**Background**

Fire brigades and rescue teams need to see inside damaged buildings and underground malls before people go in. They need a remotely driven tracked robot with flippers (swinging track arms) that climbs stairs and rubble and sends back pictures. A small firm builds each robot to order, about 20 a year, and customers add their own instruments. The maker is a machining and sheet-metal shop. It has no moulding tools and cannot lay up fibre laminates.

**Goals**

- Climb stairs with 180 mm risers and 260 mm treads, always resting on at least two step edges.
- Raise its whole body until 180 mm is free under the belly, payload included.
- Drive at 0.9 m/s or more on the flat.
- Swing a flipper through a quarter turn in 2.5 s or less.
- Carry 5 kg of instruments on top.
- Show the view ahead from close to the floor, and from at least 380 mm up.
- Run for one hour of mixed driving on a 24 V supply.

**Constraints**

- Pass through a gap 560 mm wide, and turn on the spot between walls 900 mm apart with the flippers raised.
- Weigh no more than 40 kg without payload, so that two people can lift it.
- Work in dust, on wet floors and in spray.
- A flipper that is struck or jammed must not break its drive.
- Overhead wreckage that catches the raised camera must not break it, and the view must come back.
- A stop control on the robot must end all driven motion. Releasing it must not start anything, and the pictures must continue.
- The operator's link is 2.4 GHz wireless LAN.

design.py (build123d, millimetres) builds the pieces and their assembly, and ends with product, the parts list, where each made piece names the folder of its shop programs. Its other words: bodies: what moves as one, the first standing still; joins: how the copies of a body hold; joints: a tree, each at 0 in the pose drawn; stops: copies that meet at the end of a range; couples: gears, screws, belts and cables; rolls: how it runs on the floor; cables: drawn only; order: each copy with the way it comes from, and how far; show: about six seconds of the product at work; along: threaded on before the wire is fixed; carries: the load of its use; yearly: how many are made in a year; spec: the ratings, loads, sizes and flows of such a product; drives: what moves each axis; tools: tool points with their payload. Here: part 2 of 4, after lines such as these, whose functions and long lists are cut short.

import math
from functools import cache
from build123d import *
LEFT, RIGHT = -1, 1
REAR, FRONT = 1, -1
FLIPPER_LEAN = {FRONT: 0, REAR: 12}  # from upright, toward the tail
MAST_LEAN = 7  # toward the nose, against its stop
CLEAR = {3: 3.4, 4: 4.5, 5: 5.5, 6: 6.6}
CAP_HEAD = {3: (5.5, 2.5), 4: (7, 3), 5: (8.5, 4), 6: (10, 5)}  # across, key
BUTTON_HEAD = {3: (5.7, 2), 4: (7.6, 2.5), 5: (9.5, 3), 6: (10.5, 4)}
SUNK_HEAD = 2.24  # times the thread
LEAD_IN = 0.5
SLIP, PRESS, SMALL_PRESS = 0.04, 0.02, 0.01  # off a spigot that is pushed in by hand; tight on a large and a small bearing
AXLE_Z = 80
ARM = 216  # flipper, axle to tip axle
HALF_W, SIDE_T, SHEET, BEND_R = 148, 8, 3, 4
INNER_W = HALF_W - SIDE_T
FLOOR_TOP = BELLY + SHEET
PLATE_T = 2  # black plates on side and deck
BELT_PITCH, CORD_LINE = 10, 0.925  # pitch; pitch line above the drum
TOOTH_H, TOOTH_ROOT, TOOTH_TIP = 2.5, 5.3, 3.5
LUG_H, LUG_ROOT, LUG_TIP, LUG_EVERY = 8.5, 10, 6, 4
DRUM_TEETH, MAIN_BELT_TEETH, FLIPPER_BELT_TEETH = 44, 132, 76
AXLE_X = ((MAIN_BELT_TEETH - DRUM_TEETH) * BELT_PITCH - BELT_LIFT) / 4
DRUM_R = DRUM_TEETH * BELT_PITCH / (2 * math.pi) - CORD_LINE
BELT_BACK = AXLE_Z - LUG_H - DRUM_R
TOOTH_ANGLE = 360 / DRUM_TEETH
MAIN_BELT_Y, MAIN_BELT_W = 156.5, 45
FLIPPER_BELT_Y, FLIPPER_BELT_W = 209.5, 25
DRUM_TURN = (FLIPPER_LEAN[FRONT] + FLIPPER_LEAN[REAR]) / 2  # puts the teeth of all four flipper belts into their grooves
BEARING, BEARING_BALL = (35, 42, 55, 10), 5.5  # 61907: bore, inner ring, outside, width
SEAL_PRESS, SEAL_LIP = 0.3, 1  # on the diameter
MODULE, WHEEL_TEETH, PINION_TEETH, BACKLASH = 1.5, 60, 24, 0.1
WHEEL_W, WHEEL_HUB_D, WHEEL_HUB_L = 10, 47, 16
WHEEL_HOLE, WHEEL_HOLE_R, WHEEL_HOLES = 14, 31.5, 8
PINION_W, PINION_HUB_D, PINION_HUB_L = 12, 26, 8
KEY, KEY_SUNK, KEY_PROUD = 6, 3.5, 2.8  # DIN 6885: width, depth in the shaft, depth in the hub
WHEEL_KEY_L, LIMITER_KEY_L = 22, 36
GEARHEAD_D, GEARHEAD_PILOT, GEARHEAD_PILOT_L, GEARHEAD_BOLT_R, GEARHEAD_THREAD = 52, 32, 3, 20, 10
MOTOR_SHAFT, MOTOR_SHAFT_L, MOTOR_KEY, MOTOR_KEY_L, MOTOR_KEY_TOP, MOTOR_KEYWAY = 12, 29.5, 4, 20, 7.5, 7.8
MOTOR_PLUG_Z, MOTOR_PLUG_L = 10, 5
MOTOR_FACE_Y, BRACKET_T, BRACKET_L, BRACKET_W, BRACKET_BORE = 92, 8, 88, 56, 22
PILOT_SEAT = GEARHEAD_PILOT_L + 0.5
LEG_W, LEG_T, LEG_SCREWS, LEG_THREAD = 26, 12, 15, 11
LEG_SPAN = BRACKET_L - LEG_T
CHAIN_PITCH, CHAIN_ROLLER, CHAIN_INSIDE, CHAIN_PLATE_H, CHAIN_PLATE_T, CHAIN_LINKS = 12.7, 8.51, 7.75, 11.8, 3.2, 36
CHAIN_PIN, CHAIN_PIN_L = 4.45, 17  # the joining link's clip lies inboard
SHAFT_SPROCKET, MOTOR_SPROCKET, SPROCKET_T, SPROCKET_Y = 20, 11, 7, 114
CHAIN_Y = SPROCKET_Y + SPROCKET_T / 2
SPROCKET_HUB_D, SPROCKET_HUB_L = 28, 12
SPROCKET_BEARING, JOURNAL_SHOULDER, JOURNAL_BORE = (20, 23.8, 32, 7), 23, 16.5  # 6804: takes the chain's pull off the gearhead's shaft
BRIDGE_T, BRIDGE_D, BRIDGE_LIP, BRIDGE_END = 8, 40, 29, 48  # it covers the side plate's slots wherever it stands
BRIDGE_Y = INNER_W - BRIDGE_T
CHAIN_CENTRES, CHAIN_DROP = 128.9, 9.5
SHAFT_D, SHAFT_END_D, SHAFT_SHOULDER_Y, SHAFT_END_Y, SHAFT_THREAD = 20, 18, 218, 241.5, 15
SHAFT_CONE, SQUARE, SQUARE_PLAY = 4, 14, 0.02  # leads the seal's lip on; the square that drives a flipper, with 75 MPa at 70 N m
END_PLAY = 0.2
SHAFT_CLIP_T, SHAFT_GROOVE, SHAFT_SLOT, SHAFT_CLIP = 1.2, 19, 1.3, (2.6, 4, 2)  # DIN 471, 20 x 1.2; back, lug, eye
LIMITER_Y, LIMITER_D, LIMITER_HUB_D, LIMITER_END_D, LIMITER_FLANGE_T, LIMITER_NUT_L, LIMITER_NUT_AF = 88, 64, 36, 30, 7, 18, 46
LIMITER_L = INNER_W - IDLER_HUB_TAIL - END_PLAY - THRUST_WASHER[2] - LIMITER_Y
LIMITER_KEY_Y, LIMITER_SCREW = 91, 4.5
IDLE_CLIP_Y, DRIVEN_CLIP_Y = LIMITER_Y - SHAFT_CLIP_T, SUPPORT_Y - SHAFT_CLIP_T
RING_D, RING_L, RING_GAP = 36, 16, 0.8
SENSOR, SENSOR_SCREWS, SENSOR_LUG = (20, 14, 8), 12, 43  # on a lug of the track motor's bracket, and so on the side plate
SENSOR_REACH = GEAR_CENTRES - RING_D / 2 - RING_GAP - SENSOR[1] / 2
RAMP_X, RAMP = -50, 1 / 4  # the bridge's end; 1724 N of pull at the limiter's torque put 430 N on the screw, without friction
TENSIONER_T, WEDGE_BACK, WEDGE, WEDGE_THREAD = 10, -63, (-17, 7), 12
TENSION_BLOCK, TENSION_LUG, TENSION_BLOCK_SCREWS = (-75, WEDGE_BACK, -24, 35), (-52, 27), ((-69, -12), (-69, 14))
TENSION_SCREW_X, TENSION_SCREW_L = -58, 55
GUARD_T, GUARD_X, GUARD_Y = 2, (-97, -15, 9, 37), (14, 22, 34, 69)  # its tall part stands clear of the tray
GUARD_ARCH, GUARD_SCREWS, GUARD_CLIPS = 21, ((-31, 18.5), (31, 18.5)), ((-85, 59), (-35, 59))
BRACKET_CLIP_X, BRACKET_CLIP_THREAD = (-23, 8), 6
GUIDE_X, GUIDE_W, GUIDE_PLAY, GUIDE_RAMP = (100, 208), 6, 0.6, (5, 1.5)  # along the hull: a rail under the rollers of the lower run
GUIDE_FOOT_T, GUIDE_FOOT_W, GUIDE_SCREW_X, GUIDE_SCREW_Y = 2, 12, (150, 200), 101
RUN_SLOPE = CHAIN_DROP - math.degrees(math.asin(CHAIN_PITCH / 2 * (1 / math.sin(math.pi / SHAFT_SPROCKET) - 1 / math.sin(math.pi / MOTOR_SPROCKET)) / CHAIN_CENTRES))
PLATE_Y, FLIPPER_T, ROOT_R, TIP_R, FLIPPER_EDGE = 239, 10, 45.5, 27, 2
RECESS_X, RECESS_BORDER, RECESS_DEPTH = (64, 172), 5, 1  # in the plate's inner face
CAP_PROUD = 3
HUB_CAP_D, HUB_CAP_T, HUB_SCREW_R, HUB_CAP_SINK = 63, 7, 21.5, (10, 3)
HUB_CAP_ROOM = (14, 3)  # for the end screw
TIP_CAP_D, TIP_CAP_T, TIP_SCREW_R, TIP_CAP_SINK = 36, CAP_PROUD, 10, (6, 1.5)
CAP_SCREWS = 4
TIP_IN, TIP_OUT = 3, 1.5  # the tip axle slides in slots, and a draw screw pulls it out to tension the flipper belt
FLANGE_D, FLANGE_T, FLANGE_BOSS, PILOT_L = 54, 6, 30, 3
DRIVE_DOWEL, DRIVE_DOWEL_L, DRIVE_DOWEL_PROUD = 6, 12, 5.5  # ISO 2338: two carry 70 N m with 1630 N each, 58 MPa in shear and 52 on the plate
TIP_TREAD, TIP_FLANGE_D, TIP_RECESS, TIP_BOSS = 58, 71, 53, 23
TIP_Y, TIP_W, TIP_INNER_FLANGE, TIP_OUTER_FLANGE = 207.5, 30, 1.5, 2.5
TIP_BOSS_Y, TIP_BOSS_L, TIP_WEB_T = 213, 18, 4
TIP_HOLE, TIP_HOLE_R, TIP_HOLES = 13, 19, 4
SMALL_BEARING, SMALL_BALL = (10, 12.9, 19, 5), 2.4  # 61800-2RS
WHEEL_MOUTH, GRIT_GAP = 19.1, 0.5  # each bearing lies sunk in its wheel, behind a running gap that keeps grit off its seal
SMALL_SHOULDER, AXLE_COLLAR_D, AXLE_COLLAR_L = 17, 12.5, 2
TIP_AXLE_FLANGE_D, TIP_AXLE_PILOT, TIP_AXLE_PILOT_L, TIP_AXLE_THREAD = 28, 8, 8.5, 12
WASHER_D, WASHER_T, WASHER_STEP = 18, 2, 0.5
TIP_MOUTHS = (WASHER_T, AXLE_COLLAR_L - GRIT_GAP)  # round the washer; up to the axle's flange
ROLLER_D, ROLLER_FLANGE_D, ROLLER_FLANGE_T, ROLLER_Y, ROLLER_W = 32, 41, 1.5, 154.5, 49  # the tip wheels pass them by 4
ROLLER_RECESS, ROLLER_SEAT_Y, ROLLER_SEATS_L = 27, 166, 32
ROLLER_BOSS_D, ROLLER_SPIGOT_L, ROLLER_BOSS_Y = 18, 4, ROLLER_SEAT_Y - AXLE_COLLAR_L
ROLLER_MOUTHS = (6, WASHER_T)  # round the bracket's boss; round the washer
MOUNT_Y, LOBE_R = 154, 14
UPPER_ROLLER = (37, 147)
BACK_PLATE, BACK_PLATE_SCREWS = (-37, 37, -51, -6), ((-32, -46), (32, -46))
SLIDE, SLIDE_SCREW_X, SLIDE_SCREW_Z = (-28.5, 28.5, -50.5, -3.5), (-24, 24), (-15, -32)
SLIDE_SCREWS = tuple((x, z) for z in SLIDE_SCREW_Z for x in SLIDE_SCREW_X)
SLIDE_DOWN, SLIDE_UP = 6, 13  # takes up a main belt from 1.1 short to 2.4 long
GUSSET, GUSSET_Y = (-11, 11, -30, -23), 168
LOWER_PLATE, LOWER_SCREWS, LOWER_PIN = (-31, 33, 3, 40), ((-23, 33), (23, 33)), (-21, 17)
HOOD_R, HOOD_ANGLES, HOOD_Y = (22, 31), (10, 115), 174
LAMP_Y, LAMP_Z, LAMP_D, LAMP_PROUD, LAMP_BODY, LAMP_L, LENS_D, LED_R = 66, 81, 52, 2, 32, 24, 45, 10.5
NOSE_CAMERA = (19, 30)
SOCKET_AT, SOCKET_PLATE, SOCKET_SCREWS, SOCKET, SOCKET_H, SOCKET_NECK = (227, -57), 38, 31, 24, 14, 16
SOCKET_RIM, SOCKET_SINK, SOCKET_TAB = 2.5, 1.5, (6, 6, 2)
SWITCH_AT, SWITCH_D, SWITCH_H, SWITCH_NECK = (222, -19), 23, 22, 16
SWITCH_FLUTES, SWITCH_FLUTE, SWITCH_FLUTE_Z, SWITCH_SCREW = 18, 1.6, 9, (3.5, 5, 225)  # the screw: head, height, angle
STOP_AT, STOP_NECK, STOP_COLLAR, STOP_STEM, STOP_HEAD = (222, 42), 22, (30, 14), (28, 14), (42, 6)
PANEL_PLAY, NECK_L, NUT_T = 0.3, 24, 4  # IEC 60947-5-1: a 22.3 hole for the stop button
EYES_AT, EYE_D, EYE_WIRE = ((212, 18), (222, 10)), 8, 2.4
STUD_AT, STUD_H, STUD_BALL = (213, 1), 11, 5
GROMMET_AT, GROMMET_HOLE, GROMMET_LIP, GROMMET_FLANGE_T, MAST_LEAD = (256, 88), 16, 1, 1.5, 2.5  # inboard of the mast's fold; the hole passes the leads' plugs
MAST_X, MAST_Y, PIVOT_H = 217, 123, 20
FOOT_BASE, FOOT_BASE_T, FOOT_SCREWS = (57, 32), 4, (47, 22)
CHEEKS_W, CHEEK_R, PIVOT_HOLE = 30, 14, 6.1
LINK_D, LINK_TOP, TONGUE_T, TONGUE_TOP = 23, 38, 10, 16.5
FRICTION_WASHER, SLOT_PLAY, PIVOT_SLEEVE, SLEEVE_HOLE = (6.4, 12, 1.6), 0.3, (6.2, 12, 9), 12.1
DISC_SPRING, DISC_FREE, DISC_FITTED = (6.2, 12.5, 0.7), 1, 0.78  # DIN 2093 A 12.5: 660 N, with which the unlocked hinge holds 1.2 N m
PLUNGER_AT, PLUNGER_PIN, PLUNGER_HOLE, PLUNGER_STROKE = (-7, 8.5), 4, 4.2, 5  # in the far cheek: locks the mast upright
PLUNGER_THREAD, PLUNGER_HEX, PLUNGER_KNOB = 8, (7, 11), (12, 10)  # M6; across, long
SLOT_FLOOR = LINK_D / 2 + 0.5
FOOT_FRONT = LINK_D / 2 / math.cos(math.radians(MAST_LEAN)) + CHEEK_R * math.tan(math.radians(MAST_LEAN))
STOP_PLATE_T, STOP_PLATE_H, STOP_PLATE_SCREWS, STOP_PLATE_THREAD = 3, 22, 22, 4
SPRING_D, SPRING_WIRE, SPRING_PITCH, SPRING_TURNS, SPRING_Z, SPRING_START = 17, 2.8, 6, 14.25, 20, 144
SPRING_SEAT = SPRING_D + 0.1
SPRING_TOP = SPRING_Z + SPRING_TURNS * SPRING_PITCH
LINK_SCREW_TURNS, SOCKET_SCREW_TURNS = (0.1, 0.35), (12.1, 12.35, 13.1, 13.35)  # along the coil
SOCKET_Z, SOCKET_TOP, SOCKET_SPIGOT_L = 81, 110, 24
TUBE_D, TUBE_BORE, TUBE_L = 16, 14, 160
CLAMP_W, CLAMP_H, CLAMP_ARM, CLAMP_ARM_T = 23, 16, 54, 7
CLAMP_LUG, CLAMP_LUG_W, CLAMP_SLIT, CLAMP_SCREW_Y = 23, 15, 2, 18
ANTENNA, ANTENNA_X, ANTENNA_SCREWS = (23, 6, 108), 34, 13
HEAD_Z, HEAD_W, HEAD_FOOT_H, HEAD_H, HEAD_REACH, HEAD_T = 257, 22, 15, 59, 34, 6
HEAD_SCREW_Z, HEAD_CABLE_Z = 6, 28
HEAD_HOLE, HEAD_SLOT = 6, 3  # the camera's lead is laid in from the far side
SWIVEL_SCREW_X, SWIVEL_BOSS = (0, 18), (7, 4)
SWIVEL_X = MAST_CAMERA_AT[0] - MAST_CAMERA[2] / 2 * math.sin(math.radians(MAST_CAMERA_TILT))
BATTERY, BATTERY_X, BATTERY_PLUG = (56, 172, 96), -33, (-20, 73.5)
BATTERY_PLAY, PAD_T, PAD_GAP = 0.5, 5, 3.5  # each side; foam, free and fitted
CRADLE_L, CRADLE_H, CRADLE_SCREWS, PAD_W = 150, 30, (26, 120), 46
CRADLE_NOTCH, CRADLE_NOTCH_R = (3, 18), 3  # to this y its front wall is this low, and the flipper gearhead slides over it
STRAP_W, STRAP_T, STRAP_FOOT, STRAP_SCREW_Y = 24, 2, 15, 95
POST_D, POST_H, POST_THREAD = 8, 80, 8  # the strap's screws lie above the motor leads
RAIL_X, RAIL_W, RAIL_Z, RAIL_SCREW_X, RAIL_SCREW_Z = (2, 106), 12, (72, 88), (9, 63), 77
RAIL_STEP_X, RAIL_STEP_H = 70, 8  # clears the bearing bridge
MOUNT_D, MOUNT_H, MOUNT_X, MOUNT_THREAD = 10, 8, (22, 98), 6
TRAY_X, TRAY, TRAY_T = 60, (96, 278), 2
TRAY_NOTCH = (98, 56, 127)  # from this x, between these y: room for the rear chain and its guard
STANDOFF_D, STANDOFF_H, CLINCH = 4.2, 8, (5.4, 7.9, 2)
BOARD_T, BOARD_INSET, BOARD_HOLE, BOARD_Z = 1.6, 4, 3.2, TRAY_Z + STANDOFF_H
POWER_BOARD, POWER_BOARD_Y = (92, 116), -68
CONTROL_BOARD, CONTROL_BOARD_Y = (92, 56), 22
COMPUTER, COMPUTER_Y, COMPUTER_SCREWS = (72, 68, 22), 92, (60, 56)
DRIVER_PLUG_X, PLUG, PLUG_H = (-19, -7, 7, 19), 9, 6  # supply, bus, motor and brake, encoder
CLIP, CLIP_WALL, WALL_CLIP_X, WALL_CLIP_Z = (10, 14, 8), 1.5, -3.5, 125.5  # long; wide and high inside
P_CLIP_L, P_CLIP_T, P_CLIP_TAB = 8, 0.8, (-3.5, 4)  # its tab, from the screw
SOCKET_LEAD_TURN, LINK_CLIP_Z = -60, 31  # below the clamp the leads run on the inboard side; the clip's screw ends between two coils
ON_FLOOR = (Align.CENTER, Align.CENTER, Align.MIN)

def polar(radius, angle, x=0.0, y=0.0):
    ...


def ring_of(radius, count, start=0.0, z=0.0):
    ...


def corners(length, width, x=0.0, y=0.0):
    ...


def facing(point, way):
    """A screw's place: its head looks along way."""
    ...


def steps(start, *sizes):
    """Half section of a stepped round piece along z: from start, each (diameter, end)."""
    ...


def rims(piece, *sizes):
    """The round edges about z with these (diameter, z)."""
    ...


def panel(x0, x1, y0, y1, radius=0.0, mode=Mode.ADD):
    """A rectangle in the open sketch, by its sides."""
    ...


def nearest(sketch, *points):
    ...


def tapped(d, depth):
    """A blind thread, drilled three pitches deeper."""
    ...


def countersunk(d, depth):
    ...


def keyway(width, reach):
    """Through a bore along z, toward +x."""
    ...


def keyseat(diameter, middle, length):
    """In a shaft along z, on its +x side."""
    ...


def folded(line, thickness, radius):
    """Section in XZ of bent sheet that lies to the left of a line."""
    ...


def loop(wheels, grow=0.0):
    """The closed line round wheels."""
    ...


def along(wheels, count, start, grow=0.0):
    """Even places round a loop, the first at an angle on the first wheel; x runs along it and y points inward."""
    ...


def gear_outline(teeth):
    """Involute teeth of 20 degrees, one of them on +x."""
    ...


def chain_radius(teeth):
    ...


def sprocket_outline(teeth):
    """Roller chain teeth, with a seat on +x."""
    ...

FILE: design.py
def belt(wheels, teeth, width, start):
    places = along(wheels, teeth, start, CORD_LINE)
    with BuildPart() as band:
        with BuildSketch():
            add(Face(loop(wheels, BELT_BACK), [loop(wheels)]))
            with Locations(places):
                Polygon((-TOOTH_ROOT / 2, -1), (TOOTH_ROOT / 2, -1), (TOOTH_TIP / 2, TOOTH_H), (-TOOTH_TIP / 2, TOOTH_H), align=None)
            with Locations(places[::LUG_EVERY]):
                Polygon((-LUG_ROOT / 2, 1 - BELT_BACK), (-LUG_TIP / 2, -BELT_BACK - LUG_H), (LUG_TIP / 2, -BELT_BACK - LUG_H), (LUG_ROOT / 2, 1 - BELT_BACK), align=None)
        extrude(amount=width)
    return band.part


def make_main_belt():
    wheels = [(AXLE_X, 0, DRUM_R), (UPPER_ROLLER[0], UPPER_ROLLER[1] - AXLE_Z, ROLLER_D / 2 + TOOTH_H), (-AXLE_X, 0, DRUM_R)]
    return belt(wheels, MAIN_BELT_TEETH, MAIN_BELT_W, -DRUM_TURN - TOOTH_ANGLE)


def make_flipper_belt():
    wheels = [(0, 0, DRUM_R), (ARM, 0, TIP_TREAD / 2 + TOOTH_H)]
    return belt(wheels, FLIPPER_BELT_TEETH, FLIPPER_BELT_W, 180 + FLIPPER_LEAN[FRONT] - DRUM_TURN - TOOTH_ANGLE)


# ======== Drives ========
def make_track_gear():
    length = WHEEL_W + WHEEL_HUB_L
    with BuildPart() as gear:
        extrude(gear_outline(WHEEL_TEETH), amount=WHEEL_W, dir=(0, 0, 1))
        revolve(steps(WHEEL_W, (WHEEL_HUB_D, length)))
        Hole(BEARING[0] / 2)
        chamfer(rims(gear, (BEARING[0], length), (WHEEL_HUB_D, length)), LEAD_IN)
        keyway(KEY, BEARING[0] / 2 + KEY_PROUD)
        with PolarLocations(WHEEL_HOLE_R, WHEEL_HOLES):
            Hole(WHEEL_HOLE / 2)
    return gear.part


def motor_wheel(outline, width, hub_d, hub_l):
    """A toothed wheel for the gearmotor's shaft, with a set screw over the key."""
    with BuildPart() as wheel:
        extrude(outline.moved(Pos(0, 0, hub_l)), amount=width, dir=(0, 0, 1))
        revolve(steps(0, (hub_d, hub_l)))
        Hole(MOTOR_SHAFT / 2)
        chamfer(rims(wheel, (MOTOR_SHAFT, 0), (hub_d, 0)), LEAD_IN)
        keyway(MOTOR_KEY, MOTOR_KEYWAY)
        with Locations(facing((hub_d / 2, 0, hub_l / 2), (1, 0, 0))):
            Hole(1.5, hub_d / 2)
    return wheel.part


def make_track_pinion():
    return motor_wheel(gear_outline(PINION_TEETH), PINION_W, PINION_HUB_D, PINION_HUB_L)


def make_motor_sprocket():
    face, shoulder = SPROCKET_HUB_L + SPROCKET_T, SPROCKET_HUB_L + BRIDGE_Y - SPROCKET_Y
    journal, end = SPROCKET_BEARING[0] + SMALL_PRESS, shoulder + SPROCKET_BEARING[3]
    with BuildPart() as sprocket:
        add(motor_wheel(sprocket_outline(MOTOR_SPROCKET), SPROCKET_T, SPROCKET_HUB_D, SPROCKET_HUB_L))
        revolve(steps(face, (JOURNAL_SHOULDER, shoulder), (journal, end)))
        revolve(steps(face, (JOURNAL_BORE, end)), mode=Mode.SUBTRACT)
        chamfer(rims(sprocket, (journal, end)), LEAD_IN)
    return sprocket.part


def make_shaft_sprocket():
    with BuildPart() as sprocket:
        extrude(sprocket_outline(SHAFT_SPROCKET), amount=SPROCKET_T)
        Hole((LIMITER_HUB_D + 0.1) / 2)
    return sprocket.part


def make_chain():
    wheels = [(0, 0, chain_radius(SHAFT_SPROCKET)), (CHAIN_CENTRES, 0, chain_radius(MOTOR_SPROCKET))]
    pins = [Pos(place.position) for place in along(wheels, CHAIN_LINKS, 180)]
    with BuildPart() as chain:
        with BuildSketch(Plane.XY.offset(CHAIN_INSIDE / 2)):
            add(Face(loop(wheels, CHAIN_ROLLER / 2 + 0.3), [loop(wheels, -CHAIN_ROLLER / 2 - 0.3)]))
            with Locations(pins):
                Circle(CHAIN_PLATE_H / 2)
        mirror(extrude(amount=CHAIN_PLATE_T), Plane.XY)
        with Locations(pins):
            Cylinder(CHAIN_ROLLER / 2, CHAIN_INSIDE + 1)
            Cylinder(CHAIN_PIN / 2, CHAIN_PIN_L)
    return chain.part


GEARHEAD_HOLES = ring_of(GEARHEAD_BOLT_R, 4, 45)
BRACKET_CLIP_HOLES = [Location(Plane((x, BRACKET_W / 2, BRACKET_T / 2), (1, 0, 0), (0, 1, 0))) for x in BRACKET_CLIP_X]
SENSOR_HOLES = [(k * SENSOR_SCREWS / 2, -SENSOR_REACH) for k in (-1, 1)]


def gearmotor_bracket(height, sensor=False):
    with BuildPart() as bracket:
        with BuildSketch() as outline:
            Rectangle(BRACKET_L, BRACKET_W)
            chamfer(outline.vertices(), (BRACKET_W - LEG_W) / 2)
            if sensor:
                half = (BRACKET_L + LEG_W) / 2 - SENSOR_LUG
                Polygon((-BRACKET_L / 2, -LEG_W / 2), (-half, -SENSOR_LUG), (half, -SENSOR_LUG), (BRACKET_L / 2, -LEG_W / 2), align=None)
                with Locations(SENSOR_HOLES):
                    Circle(1.5, mode=Mode.SUBTRACT)
        extrude(amount=BRACKET_T)
        with Locations([(k * LEG_SPAN / 2, 0) for k in (-1, 1)]):
            Box(LEG_T, LEG_W, height, align=ON_FLOOR)
        revolve(steps(0, (GEARHEAD_PILOT, PILOT_SEAT), (BRACKET_BORE, BRACKET_T)), mode=Mode.SUBTRACT)
        chamfer(rims(bracket, (GEARHEAD_PILOT, 0)), LEAD_IN)
        with Locations(GEARHEAD_HOLES):
            Hole(CLEAR[5] / 2)
        with Locations([(x, y, height) for x, y in corners(LEG_SPAN, LEG_SCREWS)]):
            tapped(5, LEG_THREAD)
    return bracket.part


def make_motor_bracket():
    return gearmotor_bracket(INNER_W - MOTOR_FACE_Y, sensor=True)


def make_flipper_bracket():
    with BuildPart() as bracket:
        add(gearmotor_bracket(BRIDGE_Y - MOTOR_FACE_Y))
        with Locations(GUARD_SCREWS):
            Hole(1.5)
        with Locations(BRACKET_CLIP_HOLES):
            tapped(3, BRACKET_CLIP_THREAD)
    return bracket.part


def on_ramp(*heights):
    return [(RAMP_X - RAMP * y, y) for y in heights]


def make_bearing_bridge():
    """Centres itself on the motor sprocket's bearing before the bracket's screws clamp it. Its slanted end puts the chain's pull onto the wedge."""
    reach = math.sqrt(BRIDGE_D**2 - LEG_W**2) / 2
    with BuildPart() as bridge:
        with BuildSketch() as outline:
            Polygon((BRIDGE_END, -LEG_W / 2), (BRIDGE_END, LEG_W / 2), *on_ramp(LEG_W / 2, -LEG_W / 2), align=None)
            fillet(outline.vertices(), 2)
            Circle(BRIDGE_D / 2)
            fillet(nearest(outline, *corners(2 * reach, LEG_W)), 6)
        extrude(amount=BRIDGE_T)
        revolve(steps(0, (SPROCKET_BEARING[2], SPROCKET_BEARING[3]), (BRIDGE_LIP, BRIDGE_T)), mode=Mode.SUBTRACT)
        chamfer(rims(bridge, (SPROCKET_BEARING[2], 0)), LEAD_IN)
        with Locations(corners(LEG_SPAN, LEG_SCREWS)):
            Hole(CLEAR[5] / 2)
    return bridge.part


def tension_hole(y):
    return facing((TENSION_SCREW_X, y, TENSIONER_T / 2), (0, 1, 0))


def make_tension_block():
    """Fast to the side plate on two countersunk screws. The wedge slides on its back, and the screw's head bears on its lug."""
    top = TENSION_BLOCK[3]
    with BuildPart() as block:
        with BuildSketch() as outline:
            panel(*TENSION_BLOCK)
            panel(WEDGE_BACK, *TENSION_LUG, top)
            fillet(nearest(outline, (WEDGE_BACK, TENSION_LUG[1])), 3.5)
        extrude(amount=TENSIONER_T)
        with Locations(TENSION_BLOCK_SCREWS):
            Hole(2.5)
        with Locations(tension_hole(top)):
            Hole(CLEAR[5] / 2, top - TENSION_LUG[1] + 3.5)
    return block.part


def make_tension_wedge():
    low, high = WEDGE
    with BuildPart() as wedge:
        with BuildSketch() as outline:
            Polygon((WEDGE_BACK, high), (WEDGE_BACK, low), *on_ramp(low, high), align=None)
            fillet(outline.vertices(), 1)
        extrude(amount=TENSIONER_T)
        with Locations(tension_hole(high)):
            Hole(2.5, high - low)
            Hole(CLEAR[5] / 2, high - low - WEDGE_THREAD)
    return wedge.part


def make_chain_guard():
    """A wall between the chain's upper run and the leads. It arches over the gearmotor's screws."""
    (far, step, slope, near), (foot, low, waist, top) = GUARD_X, GUARD_Y
    with BuildPart() as guard:
        with BuildSketch() as outline:
            Polygon((far, foot), (near, foot), (near, low), (slope, waist), (step, waist), (step, top), (far, top), align=None)
            panel(-GUARD_ARCH, GUARD_ARCH, 0, GUARD_ARCH, mode=Mode.SUBTRACT)
            fillet(outline.vertices(), 3)
        extrude(amount=GUARD_T)
        with Locations(GUARD_SCREWS):
            Hole(CLEAR[3] / 2)
        with Locations(GUARD_CLIPS):
            Hole(1.5)
    return guard.part


def make_chain_guide():
    """Stands on the floor, between the chain's plates; should the lower run ever hang, its rollers ride on this rail."""
    (start, end), (run, drop) = GUIDE_X, GUIDE_RAMP
    crest = AXLE_Z - FLOOR_TOP - chain_radius(SHAFT_SPROCKET) - CHAIN_ROLLER / 2 - GUIDE_PLAY
    on_top = lambda x, under=0: (x, crest - under - (AXLE_X - x) * math.tan(math.radians(RUN_SLOPE)))
    with BuildPart() as guide:
        with BuildSketch(Plane.XZ.offset(-CHAIN_Y)):
            Polygon((start, 0), (end, 0), on_top(end, drop), on_top(end - run), on_top(start + run), on_top(start, drop), align=None)
        extrude(amount=GUIDE_W / 2, both=True)
        with BuildSketch():
            for x in GUIDE_SCREW_X:
                panel(x - GUIDE_FOOT_W / 2, x + GUIDE_FOOT_W / 2, GUIDE_SCREW_Y - GUIDE_FOOT_W / 2, CHAIN_Y, 2)
        extrude(amount=GUIDE_FOOT_T)
        with Locations([(x, GUIDE_SCREW_Y) for x in GUIDE_SCREW_X]):
            Hole(CLEAR[3] / 2)
    return guide.part


SHAFT_GROOVES = ((IDLE_CLIP_Y, IDLE_CLIP_Y + SHAFT_SLOT), (-DRIVEN_CLIP_Y - SHAFT_SLOT, -DRIVEN_CLIP_Y))


def make_flipper_shaft():
    """Shafting of 60 HRC, ground to h6: the needles and the seals' lips run on it. The chain is on its +z side."""
    journal = SHAFT_SHOULDER_Y - SHAFT_CONE
    with BuildPart() as shaft:
        with BuildSketch(Plane.XZ) as section:
            Polygon((0, 0), (SHAFT_D / 2, 0), (SHAFT_D / 2, journal), (SHAFT_END_D / 2, SHAFT_SHOULDER_Y), (SHAFT_END_D / 2, SHAFT_END_Y), (0, SHAFT_END_Y), align=None)
            chamfer(nearest(section, (SHAFT_END_D / 2, SHAFT_END_Y)), 1)
            mirror(about=Plane.XZ)
            for start, end in SHAFT_GROOVES:
                panel(SHAFT_GROOVE / 2, SHAFT_D, start, end, mode=Mode.SUBTRACT)
        revolve()
        with BuildSketch(*(Plane.XY.offset(k * (SHAFT_SHOULDER_Y + SHAFT_END_Y) / 2) for k in (-1, 1))):
            Circle(SHAFT_D)
            Rectangle(SQUARE - SQUARE_PLAY, SQUARE - SQUARE_PLAY, mode=Mode.SUBTRACT)
        extrude(amount=(SHAFT_END_Y - SHAFT_SHOULDER_Y) / 2, both=True, mode=Mode.SUBTRACT)
        keyseat(SHAFT_D, LIMITER_KEY_Y + LIMITER_KEY_L / 2, LIMITER_KEY_L)
        with Locations((0, 0, -SHAFT_END_Y), (0, 0, SHAFT_END_Y)):
            tapped(6, SHAFT_THREAD)
    return shaft.part


# ======== Flippers: x runs from the axle to the tip ========
HUB_CAP_HOLES, TIP_CAP_HOLES = ring_of(HUB_SCREW_R, CAP_SCREWS, 45), ring_of(TIP_SCREW_R, CAP_SCREWS, 45)
DRIVE_DOWELS = ring_of(HUB_SCREW_R, 2)  # under the hub cap, between its screws
DRAW_HOLE = facing((ARM + TIP_R, 0, FLIPPER_T / 2), (1, 0, 0))


def make_flipper_plate():
    with BuildPart() as plate:
        extrude(Face(loop([(0, 0, ROOT_R), (ARM, 0, TIP_R)])), amount=FLIPPER_T, dir=(0, 0, 1))
        fillet([e for face in plate.faces().filter_by(Plane.XY) for e in face.edges()], FLIPPER_EDGE)
        with Locations((0, 0, FLIPPER_T)):
            CounterBoreHole(FLANGE_BOSS / 2, HUB_CAP_D / 2, HUB_CAP_T - CAP_PROUD, FLIPPER_T)
            with Locations(HUB_CAP_HOLES):
                Hole(CLEAR[5] / 2)
            with Locations(DRIVE_DOWELS):
                Hole((DRIVE_DOWEL + SLIP / 2) / 2)
        recess = [(x, 0, ROOT_R - (ROOT_R - TIP_R) * x / ARM - RECESS_BORDER) for x in RECESS_X]
        extrude(Face(loop(recess)), amount=RECESS_DEPTH, dir=(0, 0, 1), mode=Mode.SUBTRACT)
        with BuildSketch():
            with Locations((ARM + (TIP_OUT - TIP_IN) / 2, 0)):
                SlotCenterToCenter(TIP_IN + TIP_OUT, TIP_AXLE_PILOT)
                with Locations(TIP_CAP_HOLES):
                    SlotCenterToCenter(TIP_IN + TIP_OUT, CLEAR[3])
        extrude(amount=FLIPPER_T, mode=Mode.SUBTRACT)
        with Locations(DRAW_HOLE):
            countersunk(3, TIP_R)
    return plate.part


def cap(diameter, thickness, holes, screw, sink, room=None):
    diameter -= 0.2
    with BuildPart() as disc:
        Cylinder(diameter / 2, thickness, align=ON_FLOOR)
        chamfer(rims(disc, (diameter, thickness)), 1)
        chamfer(rims(disc, (diameter, 0)), LEAD_IN)
        with Locations([Pos(0, 0, thickness) * hole for hole in holes]):
            CounterBoreHole(CLEAR[screw] / 2, sink[0] / 2, sink[1], thickness)
        if room:
            Hole(room[0] / 2, room[1])
    return disc.part


def make_hub_cap():
    return cap(HUB_CAP_D, HUB_CAP_T, HUB_CAP_HOLES, 5, HUB_CAP_SINK, HUB_CAP_ROOM)


def make_tip_cap():
    return cap(TIP_CAP_D, TIP_CAP_T, TIP_CAP_HOLES, 3, TIP_CAP_SINK)

def make_flipper_flange():
    face, pilot = PLATE_Y - SHAFT_SHOULDER_Y, FLANGE_BOSS - 0.1
    with BuildPart() as flange:
        revolve(steps(0, (FLANGE_BOSS, face - FLANGE_T), (FLANGE_D, face), (pilot, face + PILOT_L)))
        chamfer(rims(flange, (FLANGE_BOSS, 0), (pilot, face + PILOT_L)), LEAD_IN)
        with BuildSketch():
            RectangleRounded(SQUARE, SQUARE, 1)
        extrude(amount=face + PILOT_L, mode=Mode.SUBTRACT)
        Cone(SQUARE / 2 + LEAD_IN, 0, SQUARE / 2 + LEAD_IN, align=ON_FLOOR, mode=Mode.SUBTRACT)
        with Locations(HUB_CAP_HOLES):
            Hole(2.5)
        with Locations(DRIVE_DOWELS):
            Hole((DRIVE_DOWEL - PRESS) / 2)
    return flange.part


def make_tip_axle():
    seat, face, pilot = SMALL_BEARING[0], PLATE_Y - TIP_BOSS_Y, TIP_AXLE_PILOT - SLIP
    with BuildPart() as axle:
        revolve(steps(-END_PLAY, (seat, TIP_BOSS_L), (AXLE_COLLAR_D, TIP_BOSS_L + AXLE_COLLAR_L), (TIP_AXLE_FLANGE_D, face), (pilot, face + TIP_AXLE_PILOT_L)))
        chamfer(rims(axle, (seat, -END_PLAY), (pilot, face + TIP_AXLE_PILOT_L)), LEAD_IN)
        with Locations((0, 0, -END_PLAY)):
            tapped(6, TIP_AXLE_THREAD)
        with Locations(*TIP_CAP_HOLES, facing((0, 0, face + FLIPPER_T / 2), (1, 0, 0))):
            Hole(1.5)
    return axle.part


def make_tip_wheel():
    seat, width = SMALL_BEARING[2] - SMALL_PRESS, SMALL_BEARING[3]
    low = TIP_BOSS_Y - TIP_Y
    high, web = low + TIP_BOSS_L, low + (TIP_BOSS_L - TIP_WEB_T) / 2
    start, end = low - TIP_MOUTHS[0], high + TIP_MOUTHS[1]
    with BuildPart() as wheel:
        revolve(steps(0, (TIP_FLANGE_D, TIP_INNER_FLANGE), (TIP_TREAD, TIP_W - TIP_OUTER_FLANGE), (TIP_FLANGE_D, TIP_W)))
        revolve(steps(0, (TIP_RECESS, web)), mode=Mode.SUBTRACT)
        revolve(steps(web + TIP_WEB_T, (TIP_RECESS, TIP_W)), mode=Mode.SUBTRACT)
        revolve(steps(start, (TIP_BOSS, end)))
        revolve(steps(start, (WHEEL_MOUTH, low), (seat, low + width), (SMALL_SHOULDER, high - width), (seat, high), (WHEEL_MOUTH, end)), mode=Mode.SUBTRACT)
        chamfer(rims(wheel, (TIP_RECESS, 0), (TIP_RECESS, TIP_W)), 1)
        chamfer(rims(wheel, (TIP_FLANGE_D, 0), (TIP_FLANGE_D, TIP_W), (WHEEL_MOUTH, start), (WHEEL_MOUTH, end)), LEAD_IN)
        with PolarLocations(TIP_HOLE_R, TIP_HOLES):
            Hole(TIP_HOLE / 2)
    return wheel.part


def make_bearing_washer():
    """Screwed against the axle's end; its step stops the inner ring alone, and its rim shields the bearing."""
    with BuildPart() as washer:
        revolve(steps(0, (AXLE_COLLAR_D, WASHER_STEP), (WASHER_D, WASHER_T)))
        Hole(CLEAR[6] / 2)
    return washer.part


# ======== Belt rollers ========
def make_roller():
    seat, width = SMALL_BEARING[2] - SMALL_PRESS, SMALL_BEARING[3]
    low = ROLLER_SEAT_Y - ROLLER_Y
    high = low + ROLLER_SEATS_L
    start, end = low - ROLLER_MOUTHS[0], high + ROLLER_MOUTHS[1]
    with BuildPart() as roller:
        revolve(steps(0, (ROLLER_FLANGE_D, ROLLER_FLANGE_T), (ROLLER_D, ROLLER_W - ROLLER_FLANGE_T), (ROLLER_FLANGE_D, ROLLER_W)))
        revolve(steps(0, (ROLLER_RECESS, start), (WHEEL_MOUTH, low), (seat, low + width), (SMALL_SHOULDER, high - width), (seat, high), (WHEEL_MOUTH, end), (ROLLER_RECESS, ROLLER_W)), mode=Mode.SUBTRACT)
        chamfer(rims(roller, (ROLLER_RECESS, 0), (ROLLER_RECESS, ROLLER_W)), 1)
        chamfer(rims(roller, (ROLLER_FLANGE_D, 0), (ROLLER_FLANGE_D, ROLLER_W), (WHEEL_MOUTH, start), (WHEEL_MOUTH, end)), LEAD_IN)
    return roller.part


def make_roller_axle():
    seat, spigot = SMALL_BEARING[0], SMALL_BEARING[0] - SLIP
    end = AXLE_COLLAR_L + ROLLER_SEATS_L + END_PLAY
    with BuildPart() as axle:
        revolve(steps(0.5 - ROLLER_SPIGOT_L, (spigot, 0), (AXLE_COLLAR_D, AXLE_COLLAR_L), (seat, end)))
        chamfer(rims(axle, (spigot, 0.5 - ROLLER_SPIGOT_L), (seat, end)), 0.3)
        Hole(CLEAR[6] / 2)
    return axle.part


def roller_boss(height):
    """Takes a roller axle's spigot and its screw."""
    Cylinder(ROLLER_BOSS_D / 2, height, align=ON_FLOOR)
    with Locations((0, 0, height)):
        CounterBoreHole(3, SMALL_BEARING[0] / 2, ROLLER_SPIGOT_L, height)


def lobed(sides):
    """A rounded rectangle with a lobe round the roller's axis."""
    edge = min(sides[2:], key=abs)
    reach = math.sqrt(LOBE_R**2 - edge**2)
    with BuildSketch() as outline:
        panel(*sides, 4)
        Circle(LOBE_R)
        fillet(nearest(outline, (-reach, edge), (reach, edge)), 6)
    return outline.sketch


def make_roller_back_plate():
    with BuildPart() as plate:
        with BuildSketch():
            panel(*BACK_PLATE, 4)
            for spots, d in ((BACK_PLATE_SCREWS, 3), (SLIDE_SCREWS, 4)):
                with Locations(spots):
                    Circle(CLEAR[d] / 2, mode=Mode.SUBTRACT)
        extrude(amount=PLATE_T)
    return plate.part


def make_roller_slide():
    """Slides up on its slots to tension the main belt."""
    base, top, bottom = HALF_W + PLATE_T, SLIDE_SCREW_Z[0] + SLIDE_DOWN, SLIDE_SCREW_Z[1] - SLIDE_UP
    with BuildPart() as slide:
        extrude(lobed(SLIDE), amount=MOUNT_Y - base)
        with BuildSketch():
            panel(*GUSSET, 2)
        extrude(amount=GUSSET_Y - base)
        roller_boss(ROLLER_BOSS_Y - base)
        with BuildSketch():
            with Locations([(x, (top + bottom) / 2) for x in SLIDE_SCREW_X]):
                SlotCenterToCenter(top - bottom, CLEAR[4], rotation=90)
        extrude(amount=MOUNT_Y - base, mode=Mode.SUBTRACT)
    return slide.part


def make_roller_bracket():
    with BuildPart() as bracket:
        extrude(lobed(LOWER_PLATE), amount=MOUNT_Y - HALF_W)
        with BuildSketch() as hood:
            Circle(HOOD_R[1])
            Circle(HOOD_R[0], mode=Mode.SUBTRACT)
            Polygon((0, 0), *(polar(2 * HOOD_R[1], a) for a in (HOOD_ANGLES[0], sum(HOOD_ANGLES) / 2, HOOD_ANGLES[1])), align=None, mode=Mode.INTERSECT)
            fillet(hood.vertices(), 2)
        extrude(amount=HOOD_Y - HALF_W)
        roller_boss(ROLLER_BOSS_Y - HALF_W)
        with Locations(LOWER_SCREWS):
            Hole(CLEAR[5] / 2)
        with Locations(LOWER_PIN):
            Hole(CLEAR[3] / 2)
    return bracket.part


# ======== Mast: z = 0 at the pivot ========
SLOT = (-TONGUE_T / 2 - FRICTION_WASHER[2], TONGUE_T / 2 + FRICTION_WASHER[2] + SLOT_PLAY)
STOP_PLATE_HOLES = [facing((-FOOT_FRONT, k * STOP_PLATE_SCREWS / 2, 0), (-1, 0, 0)) for k in (-1, 1)]
HEAD_SCREWS = [facing((x * TUBE_D / 2, y * TUBE_D / 2, HEAD_Z + HEAD_SCREW_Z), (x, y, 0)) for x, y in ((-1, 0), (0, -1))]
ANTENNA_HOLES = [facing((ANTENNA_X + k * ANTENNA_SCREWS / 2, -CLAMP_ARM_T / 2, SOCKET_TOP + CLAMP_H / 2), (0, -1, 0)) for k in (-1, 1)]
PLUNGER = facing((PLUNGER_AT[0], CHEEKS_W / 2, PLUNGER_AT[1]), (0, 1, 0))
LINK_CLIP_HOLE = Location(Plane((0, -LINK_D / 2, LINK_CLIP_Z), (0, 0, -1), (0, -1, 0)))
CLAMP_HOLE = facing((CLAMP_LUG_W / 2, CLAMP_SCREW_Y, SOCKET_TOP + CLAMP_H / 2), (1, 0, 0))


def on_coil(turns):
    """Places on the crest of the mast spring's wire."""
    return [facing(polar(SPRING_D / 2, SPRING_START + 360 * t) + Vector(0, 0, SPRING_Z + t * SPRING_PITCH), polar(1, SPRING_START + 360 * t)) for t in turns]


def make_mast_foot():
    with BuildPart() as foot:
        with BuildSketch(Plane.XY.offset(-PIVOT_H)):
            RectangleRounded(*FOOT_BASE, 3)
            with Locations(corners(*FOOT_SCREWS)):
                Circle(CLEAR[4] / 2, mode=Mode.SUBTRACT)
        extrude(amount=FOOT_BASE_T)
        with BuildSketch(Plane.XZ) as cheek:
            panel(-FOOT_FRONT, CHEEK_R, -PIVOT_H, CHEEK_R)
            fillet(nearest(cheek, (CHEEK_R, CHEEK_R)), CHEEK_R)
            Circle(PIVOT_HOLE / 2, mode=Mode.SUBTRACT)
        extrude(amount=CHEEKS_W / 2, both=True)
        with BuildSketch(Plane.XY.offset(-SLOT_FLOOR)):
            panel(-FOOT_BASE[0], FOOT_BASE[0], *SLOT)
        extrude(amount=SLOT_FLOOR + CHEEK_R, mode=Mode.SUBTRACT)
        with Locations(facing((0, CHEEKS_W / 2, 0), (0, 1, 0))):
            Hole(SLEEVE_HOLE / 2, CHEEKS_W / 2)
        with Locations(PLUNGER):
            Hole(3, CHEEKS_W / 2)
        with Locations(STOP_PLATE_HOLES):
            tapped(3, STOP_PLATE_THREAD)
    return foot.part


def make_mast_stop():
    with BuildPart() as stop:
        with BuildSketch():
            panel(-CHEEKS_W / 2, CHEEKS_W / 2, CHEEK_R - STOP_PLATE_H, CHEEK_R, 2)
            with Locations([(k * STOP_PLATE_SCREWS / 2, 0) for k in (-1, 1)]):
                Circle(CLEAR[3] / 2, mode=Mode.SUBTRACT)
        extrude(amount=STOP_PLATE_T)
    return stop.part


def make_mast_link():
    with BuildPart() as link:
        with BuildSketch(Plane.XZ):
            Circle(LINK_D / 2)
            panel(0, LINK_D / 2, 0, LINK_TOP)
            split(bisect_by=Plane.YZ)
        revolve()
        revolve(steps(SPRING_Z - SPRING_WIRE / 2, (SPRING_SEAT, LINK_TOP)), mode=Mode.SUBTRACT)
        chamfer(rims(link, (SPRING_SEAT, LINK_TOP), (LINK_D, LINK_TOP)), LEAD_IN)
        with BuildSketch(Plane.YZ):
            for k in (-1, 1):
                panel(k * TONGUE_T / 2, k * LINK_D, -LINK_D, TONGUE_TOP)
        extrude(amount=LINK_D, both=True, mode=Mode.SUBTRACT)
        with Locations(facing((0, 0, 0), (0, 1, 0))):
            Hole(PIVOT_HOLE / 2)
        with Locations(Rot(0, MAST_LEAN, 0) * PLUNGER):
            Hole(PLUNGER_HOLE / 2)
        with Locations(*on_coil(LINK_SCREW_TURNS), LINK_CLIP_HOLE):
            Hole(1.5, LINK_D / 4)
    return link.part


def make_mast_spring():
    with BuildPart() as spring:
        with BuildLine():
            coil = Helix(SPRING_PITCH, SPRING_TURNS * SPRING_PITCH, (SPRING_D - SPRING_WIRE) / 2)
        with BuildSketch(Plane(origin=coil @ 0, z_dir=coil % 0)):
            Circle(SPRING_WIRE / 2)
        sweep(is_frenet=True)
    return spring.part


def make_mast_socket():
    spigot, top = TUBE_BORE - 0.1, SOCKET_TOP + SOCKET_SPIGOT_L
    with BuildPart() as socket:
        revolve(steps(SOCKET_Z, (LINK_D, SOCKET_TOP), (spigot, top)))
        revolve(steps(SOCKET_Z, (SPRING_SEAT, SPRING_TOP + SPRING_WIRE / 2)), mode=Mode.SUBTRACT)
        chamfer(rims(socket, (SPRING_SEAT, SOCKET_Z), (LINK_D, SOCKET_Z), (spigot, top)), LEAD_IN)
        with Locations(on_coil(SOCKET_SCREW_TURNS)):
            Hole(1.5, LINK_D / 4)
    return socket.part


def make_antenna_clamp():
    with BuildPart() as clamp:
        with BuildSketch(Plane.XY.offset(SOCKET_TOP)) as outline:
            Rectangle(CLAMP_W, CLAMP_W)
            fillet(nearest(outline, *((k * CLAMP_W / 2, -CLAMP_W / 2) for k in (-1, 1))), 2)
            panel(0, CLAMP_ARM, -CLAMP_ARM_T / 2, CLAMP_ARM_T / 2, 2)
            panel(-CLAMP_LUG_W / 2, CLAMP_LUG_W / 2, 0, CLAMP_LUG, 1.5)
            fillet(nearest(outline, *((CLAMP_W / 2, k * CLAMP_ARM_T / 2) for k in (-1, 1)), *((k * CLAMP_LUG_W / 2, CLAMP_W / 2) for k in (-1, 1))), 3.5)
            Circle(TUBE_D / 2, mode=Mode.SUBTRACT)
            panel(-CLAMP_SLIT / 2, CLAMP_SLIT / 2, 0, CLAMP_LUG, mode=Mode.SUBTRACT)
        extrude(amount=CLAMP_H)
        with Locations(CLAMP_HOLE):
            Hole(CLEAR[3] / 2, CLAMP_LUG_W / 2)
            Hole(1.5, CLAMP_LUG_W)
        with Locations(ANTENNA_HOLES):
            Hole(CLEAR[3] / 2, CLAMP_ARM_T)
    return clamp.part


def make_mast_head():
    half, shelf, top = HEAD_W / 2, HEAD_Z + HEAD_FOOT_H, HEAD_Z + HEAD_H
    inside = [(half - HEAD_T, top - HEAD_T), (half - HEAD_T, shelf)]
    with BuildPart() as head:
        with BuildSketch(Plane.XZ) as outline:
            Polygon((-half, HEAD_Z), (half, HEAD_Z), (half, top), (-HEAD_REACH, top), (-HEAD_REACH, top - HEAD_T), *inside, (-half, shelf), align=None)
            fillet(nearest(outline, *inside), 4.5)
            chamfer(nearest(outline, (half, top)), 3)
        extrude(amount=half, both=True)
        with Locations((0, 0, HEAD_Z)):
            Hole((TUBE_D + 0.1) / 2, SOCKET_TOP + TUBE_L - HEAD_Z)
        with Locations(HEAD_SCREWS):
            Hole(1.5, half / 2)
        with Locations([(SWIVEL_X + x, 0, top) for x in SWIVEL_SCREW_X]):
            countersunk(3, HEAD_T)
        with BuildSketch(Plane.YZ.offset(half)):
            with Locations((0, HEAD_Z + HEAD_CABLE_Z)):
                Circle(HEAD_HOLE / 2)
                Rectangle(half, HEAD_SLOT, align=(Align.MIN, Align.CENTER))
        extrude(amount=-HEAD_T, mode=Mode.SUBTRACT)
    return head.part


# ======== Battery and electronics ========
CRADLE_LINE = [(k * (BATTERY[0] / 2 + BATTERY_PLAY + SHEET), z) for k, z in ((-1, CRADLE_H), (-1, 0), (1, 0), (1, CRADLE_H))]
STRAP_LINE = [(k * (BATTERY[1] / 2 + BATTERY_PLAY + x), z) for k in (-1, 1) for x, z in ((STRAP_FOOT, 0), (0, 0), (0, SHEET + PAD_GAP + BATTERY[2] - POST_H))[::-k]]
BOARDS = ((POWER_BOARD, POWER_BOARD_Y), (CONTROL_BOARD, CONTROL_BOARD_Y))
BOARD_HOLES = [p for (length, width), y in BOARDS for p in corners(length - 2 * BOARD_INSET, width - 2 * BOARD_INSET, TRAY_X, y)]
COMPUTER_HOLES = corners(*COMPUTER_SCREWS, TRAY_X, COMPUTER_Y)
MOUNTS = [(x, side * (INNER_W - RAIL_W / 2)) for side in (LEFT, RIGHT) for x in MOUNT_X]


def make_battery_cradle():
    with BuildPart() as cradle:
        extrude(folded(CRADLE_LINE, SHEET, BEND_R), amount=CRADLE_L / 2, both=True)
        with BuildSketch(Plane.YZ):
            panel(-CRADLE_L, *CRADLE_NOTCH, 2 * CRADLE_H, CRADLE_NOTCH_R)
        extrude(amount=-BATTERY[0], mode=Mode.SUBTRACT)
        with Locations(corners(*CRADLE_SCREWS)):
            Hole(1.5)
    return cradle.part


def make_battery_pad():
    with BuildPart() as pad:
        Box(PAD_W, CRADLE_L, PAD_T, align=ON_FLOOR)
    return pad.part


def make_battery_strap():
    with BuildPart() as strap:
        extrude(folded(STRAP_LINE, STRAP_T, STRAP_T), amount=STRAP_W / 2, both=True)
        with Locations((-STRAP_SCREW_Y, 0), (STRAP_SCREW_Y, 0)):
            Hole(CLEAR[3] / 2)
    return strap.part


def make_tray_rail():
    with BuildPart() as rail:
        with BuildSketch(Plane.XZ):
            panel(*RAIL_X, 0, RAIL_Z[1] - RAIL_Z[0])
            panel(RAIL_STEP_X, RAIL_X[1], 0, RAIL_STEP_H, mode=Mode.SUBTRACT)
            with Locations([(x, RAIL_SCREW_Z - RAIL_Z[0]) for x in RAIL_SCREW_X]):
                Circle(2, mode=Mode.SUBTRACT)
        extrude(amount=RAIL_W / 2, both=True)
        with Locations([(x, 0, RAIL_Z[1] - RAIL_Z[0]) for x in MOUNT_X]):
            tapped(4, MOUNT_THREAD + 2)
    return rail.part


def make_tray():
    with BuildPart() as tray:
        with BuildSketch():
            with Locations((TRAY_X, 0)):
                RectangleRounded(*TRAY, 3)
            panel(TRAY_X + TRAY[0], *TRAY_NOTCH, 3, Mode.SUBTRACT)
            for spots, d in ((MOUNTS, CLEAR[4]), (BOARD_HOLES, STANDOFF_D), (COMPUTER_HOLES, CLEAR[3])):
                with Locations(spots):
                    Circle(d / 2, mode=Mode.SUBTRACT)
        extrude(amount=TRAY_T)
    return tray.part


def board(size):
    with BuildPart() as laminate:
        Box(*size, BOARD_T, align=ON_FLOOR)
        with Locations(corners(size[0] - 2 * BOARD_INSET, size[1] - 2 * BOARD_INSET)):
            Hole(BOARD_HOLE / 2)
    return laminate.part


def make_power_board():
    return board(POWER_BOARD)


def make_control_board():
    return board(CONTROL_BOARD)


# ======== Bought parts ========
def hex_socket(key, top, depth):
    with BuildSketch(Plane.XY.offset(top)) as section:
        RegularPolygon(key / 2, 6, major_radius=False)
    extrude(section.sketch, amount=-depth, mode=Mode.SUBTRACT)


@cache
def make_cap_screw(d, length):
    head, key = CAP_HEAD[d]
    with BuildPart() as screw:
        revolve(steps(-length, (d, 0), (head, d)))
        chamfer(rims(screw, (head, d), (d, -length)), d / 10)
        hex_socket(key, d, 0.55 * d)
    return screw.part


@cache
def make_button_screw(d, length):
    head, key = BUTTON_HEAD[d]
    with BuildPart() as screw:
        revolve(steps(-length, (d, 0), (head, 0.55 * d)))
        fillet(rims(screw, (head, 0.55 * d)), 0.45 * d)
        hex_socket(key, 0.55 * d, 0.35 * d)
    return screw.part


@cache
def make_sunk_screw(d, length):
    head = SUNK_HEAD * d / 2
    with BuildPart() as screw:
        with BuildSketch(Plane.XZ):
            Polygon((0, -length), (d / 2, -length), (d / 2, d / 2 - head), (head, 0), (0, 0), align=None)
        revolve()
        hex_socket(BUTTON_HEAD[d][1], 0, 0.4 * d)
    return screw.part


@cache
def make_set_screw(d, length):
    with BuildPart() as screw:
        revolve(steps(-length, (d, 0)))
        chamfer(rims(screw, (d, -length)), 0.12 * d)
        hex_socket(d / 2, 0, d / 2)
    return screw.part


@cache
def make_ring(bore, outside, height):
    """A washer, bearing ring, standoff or tube."""
    with BuildPart() as ring:
        Cylinder(outside / 2, height, align=ON_FLOOR)
        Hole(bore / 2)
    return ring.part


@cache
def make_nut(thread, flats, height):
    with BuildPart() as nut:
        with BuildSketch():
            RegularPolygon(flats / 2, 6, major_radius=False)
            Circle(thread / 2, mode=Mode.SUBTRACT)
        extrude(amount=height)
    return nut.part


def make_clinch_nut():
    with BuildPart() as nut:
        revolve(steps(-0.9, (CLINCH[0], 0), CLINCH[1:]))
        Hole(2)
    return nut.part


@cache
def make_key(length):
    """Along z, its floor on x = 0."""
    with BuildPart() as key:
        with BuildSketch(Plane.YZ):
            SlotOverall(length, KEY, rotation=90)
        extrude(amount=KEY)
    return key.part


def make_circlip(groove, thickness, back, lug, eye):
    """It tapers from its back to the two lugs."""
    with BuildPart() as clip:
        with BuildSketch():
            with Locations((back / 4, 0)):
                Circle(groove / 2 + back * 3 / 4)
            with Locations([(0.3 - (groove + lug) / 2, k * (lug / 2 + 0.5)) for k in (-1, 1)]):
                Circle(lug / 2 + 0.3)
                Circle(eye / 2, mode=Mode.SUBTRACT)
            Circle(groove / 2, mode=Mode.SUBTRACT)
            panel(-groove, 0, -0.5, 0.5, mode=Mode.SUBTRACT)
        extrude(amount=thickness)
    return clip.part


def make_ball_bearing(size, ball):
    """Inner and outer ring."""
    bore, race, seat, width = size
    with BuildPart() as inner:
        add(make_ring(bore, race, width))
        with Locations((0, 0, width / 2)):
            Torus((bore + seat) / 4, ball / 2 + 0.03, mode=Mode.SUBTRACT)
    with BuildPart() as outer:
        add(make_ring(race + 0.1, seat, width))
        with Locations((0, 0, width / 2)):
            Torus((bore + seat) / 4, ball / 2)
    return inner.part, outer.part


def make_dowel(d, length):
    with BuildPart() as dowel:
        Cylinder(d / 2, length, align=ON_FLOOR)
        chamfer(rims(dowel, (d, 0), (d, length)), d / 10)
    return dowel.part


def make_lip_seal(shaft, bore, width):
    with BuildPart() as seal:
        revolve(steps(0, (bore + SEAL_PRESS, width)))
        revolve(steps(0, (shaft - SEAL_LIP, 1.5), (shaft + 2, width)), mode=Mode.SUBTRACT)
    return seal.part


def make_magnet_ring():
    with BuildPart() as ring:
        Cylinder(RING_D / 2, RING_L, align=ON_FLOOR)
        Hole(SHAFT_D / 2)
        with Locations(facing((RING_D / 2, 0, RING_L / 2), (1, 0, 0))):
            Hole(2, RING_D / 2)
    return ring.part


def make_limiter_hub():
    face = SPROCKET_Y + SPROCKET_T - LIMITER_Y
    with BuildPart() as limiter:
        revolve(steps(0, (LIMITER_HUB_D, face), (LIMITER_D, face + LIMITER_FLANGE_T), (LIMITER_END_D, LIMITER_L)))
        Hole(SHAFT_D / 2)
        keyway(KEY, SHAFT_D / 2 + KEY_PROUD)
        with Locations(facing((-LIMITER_HUB_D / 2, 0, LIMITER_SCREW), (-1, 0, 0))):
            Hole(2.5, LIMITER_HUB_D / 2)
    return limiter.part


def make_limiter_nut():
    """Nut, disc springs, pressure plate and lining."""
    with BuildPart() as nut:
        with BuildSketch():
            RegularPolygon(LIMITER_NUT_AF / 2, 6, major_radius=False)
        extrude(amount=LIMITER_NUT_L / 2)
        revolve(steps(LIMITER_NUT_L / 2, (LIMITER_D - 6, LIMITER_NUT_L - 5), (LIMITER_D, LIMITER_NUT_L)))
        Hole(LIMITER_HUB_D / 2)
    return nut.part


def motor_length(stages):
    return sum(length for _, length in stages)


def make_gearmotor(stages, plug_length):
    """The case: its face on z = 0, the shaft toward +z, and two plugs on its end."""
    with BuildPart() as case:
        ends = [(d, -motor_length(stages[:k])) for k, (d, _) in enumerate(stages)]
        revolve(steps(-motor_length(stages), *ends[::-1], (GEARHEAD_PILOT - SLIP, GEARHEAD_PILOT_L)))
        revolve(steps(-14.1, (MOTOR_SHAFT + 6.1, -9.9), (MOTOR_SHAFT + 0.1, GEARHEAD_PILOT_L)), mode=Mode.SUBTRACT)
        with Locations(GEARHEAD_HOLES):
            Hole(2.5, GEARHEAD_THREAD)
        with Locations([(0, k * MOTOR_PLUG_Z, -motor_length(stages)) for k in (-1, 1)]):
            Box(PLUG + 3, PLUG, plug_length, align=(Align.CENTER, Align.CENTER, Align.MAX))
    return case.part


def make_gearmotor_shaft():
    with BuildPart() as shaft:
        revolve(steps(-14, (MOTOR_SHAFT + 6, -10), (MOTOR_SHAFT - 0.02, MOTOR_SHAFT_L)))
        with BuildSketch(Plane.YZ):
            with Locations((0, MOTOR_SHAFT_L - 1 - MOTOR_KEY_L / 2)):
                SlotOverall(MOTOR_KEY_L, MOTOR_KEY, rotation=90)
        extrude(amount=MOTOR_KEY_TOP)
    return shaft.part


def make_angle_sensor():
    with BuildPart() as sensor:
        Box(*SENSOR, align=ON_FLOOR)
        with Locations([(k * SENSOR_SCREWS / 2, 0) for k in (-1, 1)]):
            Hole(CLEAR[3] / 2)
    return sensor.part


def make_lamp():
    """z points into the hull from the nose's face."""
    with BuildPart() as lamp:
        revolve(steps(-LAMP_PROUD, (LAMP_D, 0), (LAMP_BODY, LAMP_L)))
        chamfer(rims(lamp, (LAMP_D, -LAMP_PROUD)), 1)
        revolve(steps(-LAMP_PROUD, (LENS_D, -0.5)), mode=Mode.SUBTRACT)
        with Locations(ring_of(LED_R, 3, z=-0.5)):
            Cone(LED_R - 2, 4, 0.4, align=ON_FLOOR, mode=Mode.SUBTRACT)
            Cone(4.5, 2, 6, align=ON_FLOOR, mode=Mode.SUBTRACT)
    return lamp.part


def make_lamp_lens():
    with BuildPart() as lens:
        revolve(steps(-LAMP_PROUD, (LENS_D, -0.5)))
    return lens.part


def make_nose_camera():
    with BuildPart() as camera:
        revolve(steps(0, NOSE_CAMERA))
        with Locations((0, 0, -3)):
            Sphere(6, mode=Mode.SUBTRACT)
    return camera.part


def make_stop_body():
    with BuildPart() as body:
        revolve(steps(-NECK_L, (STOP_NECK, 0), STOP_COLLAR))
    return body.part


def make_stop_head():
    top = STOP_STEM[1] + STOP_HEAD[1]
    with BuildPart() as head:
        revolve(steps(0, STOP_STEM, (STOP_HEAD[0], top)))
        chamfer(rims(head, (STOP_HEAD[0], top)), 3, 9)
    return head.part


def make_switch_body():
    with BuildPart() as body:
        revolve(steps(-NECK_L, (SWITCH_NECK, 0), (SWITCH_D, SWITCH_H)))
        chamfer(rims(body, (SWITCH_D, SWITCH_H)), 1.5)
        with Locations(ring_of(SWITCH_D / 2, SWITCH_FLUTES, 180 / SWITCH_FLUTES, SWITCH_FLUTE_Z)):
            Cylinder(SWITCH_FLUTE / 2, SWITCH_H, align=ON_FLOOR, mode=Mode.SUBTRACT)
        with Locations(radial(SWITCH_D / 2, *SWITCH_SCREW[1:])):
            Cylinder(SWITCH_SCREW[0] / 2, 2)
    return body.part


def make_switch_lever():
    with BuildPart() as lever:
        with BuildSketch():
            RegularPolygon(5, 6, major_radius=False)
        extrude(amount=3)
        with Locations(Pos(0, 0, 2) * Rot(15, 15, 0)):
            Cone(1.3, 1.8, 11, align=ON_FLOOR)
    return lever.part


def make_charging_socket():
    with BuildPart() as socket:
        with BuildSketch():
            RectangleRounded(SOCKET, SOCKET, 3)
        extrude(amount=SOCKET_H)
        fillet(socket.edges().group_by(Axis.Z)[-1], 1)
        with BuildSketch(Plane.XY.offset(SOCKET_H)):
            RectangleRounded(SOCKET - 2 * SOCKET_RIM, SOCKET - 2 * SOCKET_RIM, 1.5)
        extrude(amount=-SOCKET_SINK, mode=Mode.SUBTRACT)
        with Locations((-SOCKET / 4, SOCKET / 2 + 1, SOCKET_H - SOCKET_TAB[2])):
            Box(*SOCKET_TAB)
        revolve(steps(-NECK_L, (SOCKET_NECK, 0)))
    return socket.part


def make_tether_eye():
    with BuildPart() as eye:
        revolve(steps(-SHEET - 1, (3, 0), (6, 2)))
        with Locations(Pos(0, 0, 1.5 + EYE_D / 2) * Rot(90, 0, 0)):
            Torus(EYE_D / 2, EYE_WIRE / 2)
    return eye.part


def make_tether_stud():
    with BuildPart() as stud:
        revolve(steps(-SHEET - 1, (3, STUD_H - STUD_BALL / 2)))
        with BuildSketch():
            RegularPolygon(3, 6, major_radius=False)
        extrude(amount=2.5)
        with Locations((0, 0, STUD_H - STUD_BALL / 2)):
            Sphere(STUD_BALL / 2)
    return stud.part


def make_grommet(hole, wall, leads):
    flange = hole + 2 * GROMMET_LIP
    with BuildPart() as grommet:
        revolve(steps(-GROMMET_FLANGE_T, (flange, 0), (hole, wall), (flange, wall + GROMMET_FLANGE_T)))
        with Locations(leads):
            Hole(MAST_LEAD / 2)
    return grommet.part


def make_plunger_body():
    """z = 0 on the cheek. Its spring, which pushes the pin in, lies inside."""
    with BuildPart() as body:
        with BuildSketch():
            RegularPolygon(PLUNGER_HEX[0] / 2, 6, major_radius=False)
        extrude(amount=PLUNGER_HEX[1])
        revolve(steps(-PLUNGER_THREAD, (6, 0)))
        revolve(steps(-PLUNGER_THREAD, (PLUNGER_PIN + 0.1, 0.5), (PLUNGER_PIN + 1.5, 3 + PLUNGER_STROKE), (PLUNGER_PIN + 0.1, PLUNGER_HEX[1])), mode=Mode.SUBTRACT)
    return body.part


def make_plunger_pin():
    tip, (knob, length) = -PLUNGER_THREAD - PLUNGER_STROKE, PLUNGER_KNOB
    top = PLUNGER_HEX[1] + length
    with BuildPart() as pin:
        revolve(steps(tip, (PLUNGER_PIN, 1), (PLUNGER_PIN + 1.3, 3), (PLUNGER_PIN, PLUNGER_HEX[1]), (PLUNGER_HEX[0], top - length / 2), (knob, top)))
        chamfer(rims(pin, (PLUNGER_PIN, tip)), LEAD_IN)
        fillet(rims(pin, (knob, top), (knob, top - length / 2)), 1.5)
    return pin.part


def make_disc_spring():
    """Free; the lock nut presses it down to its fitted height."""
    bore, outside, thickness = DISC_SPRING
    with BuildPart() as disc:
        with BuildSketch(Plane.XZ):
            Polygon((outside / 2, 0), (outside / 2, thickness), (bore / 2, DISC_FREE), (bore / 2, DISC_FREE - thickness), align=None)
        revolve()
    return disc.part


def make_cable_clip():
    """Sticks on z = 0; leads run along x."""
    length, width, height = CLIP
    with BuildPart() as clip:
        with BuildSketch(Plane.YZ):
            panel(-width / 2 - CLIP_WALL, width / 2 + CLIP_WALL, 0, height + 2 * CLIP_WALL)
            panel(-width / 2, width / 2, CLIP_WALL, CLIP_WALL + height, 1, Mode.SUBTRACT)
            panel(0, width, CLIP_WALL, CLIP_WALL + 1, mode=Mode.SUBTRACT)
        extrude(amount=length / 2, both=True)
    return clip.part


def clip_middle(size):
    """The middle of a P-clip's loop, from its screw."""
    return Vector(0, P_CLIP_TAB[1] + P_CLIP_T + size[0] / 2, P_CLIP_T + size[1] / 2)
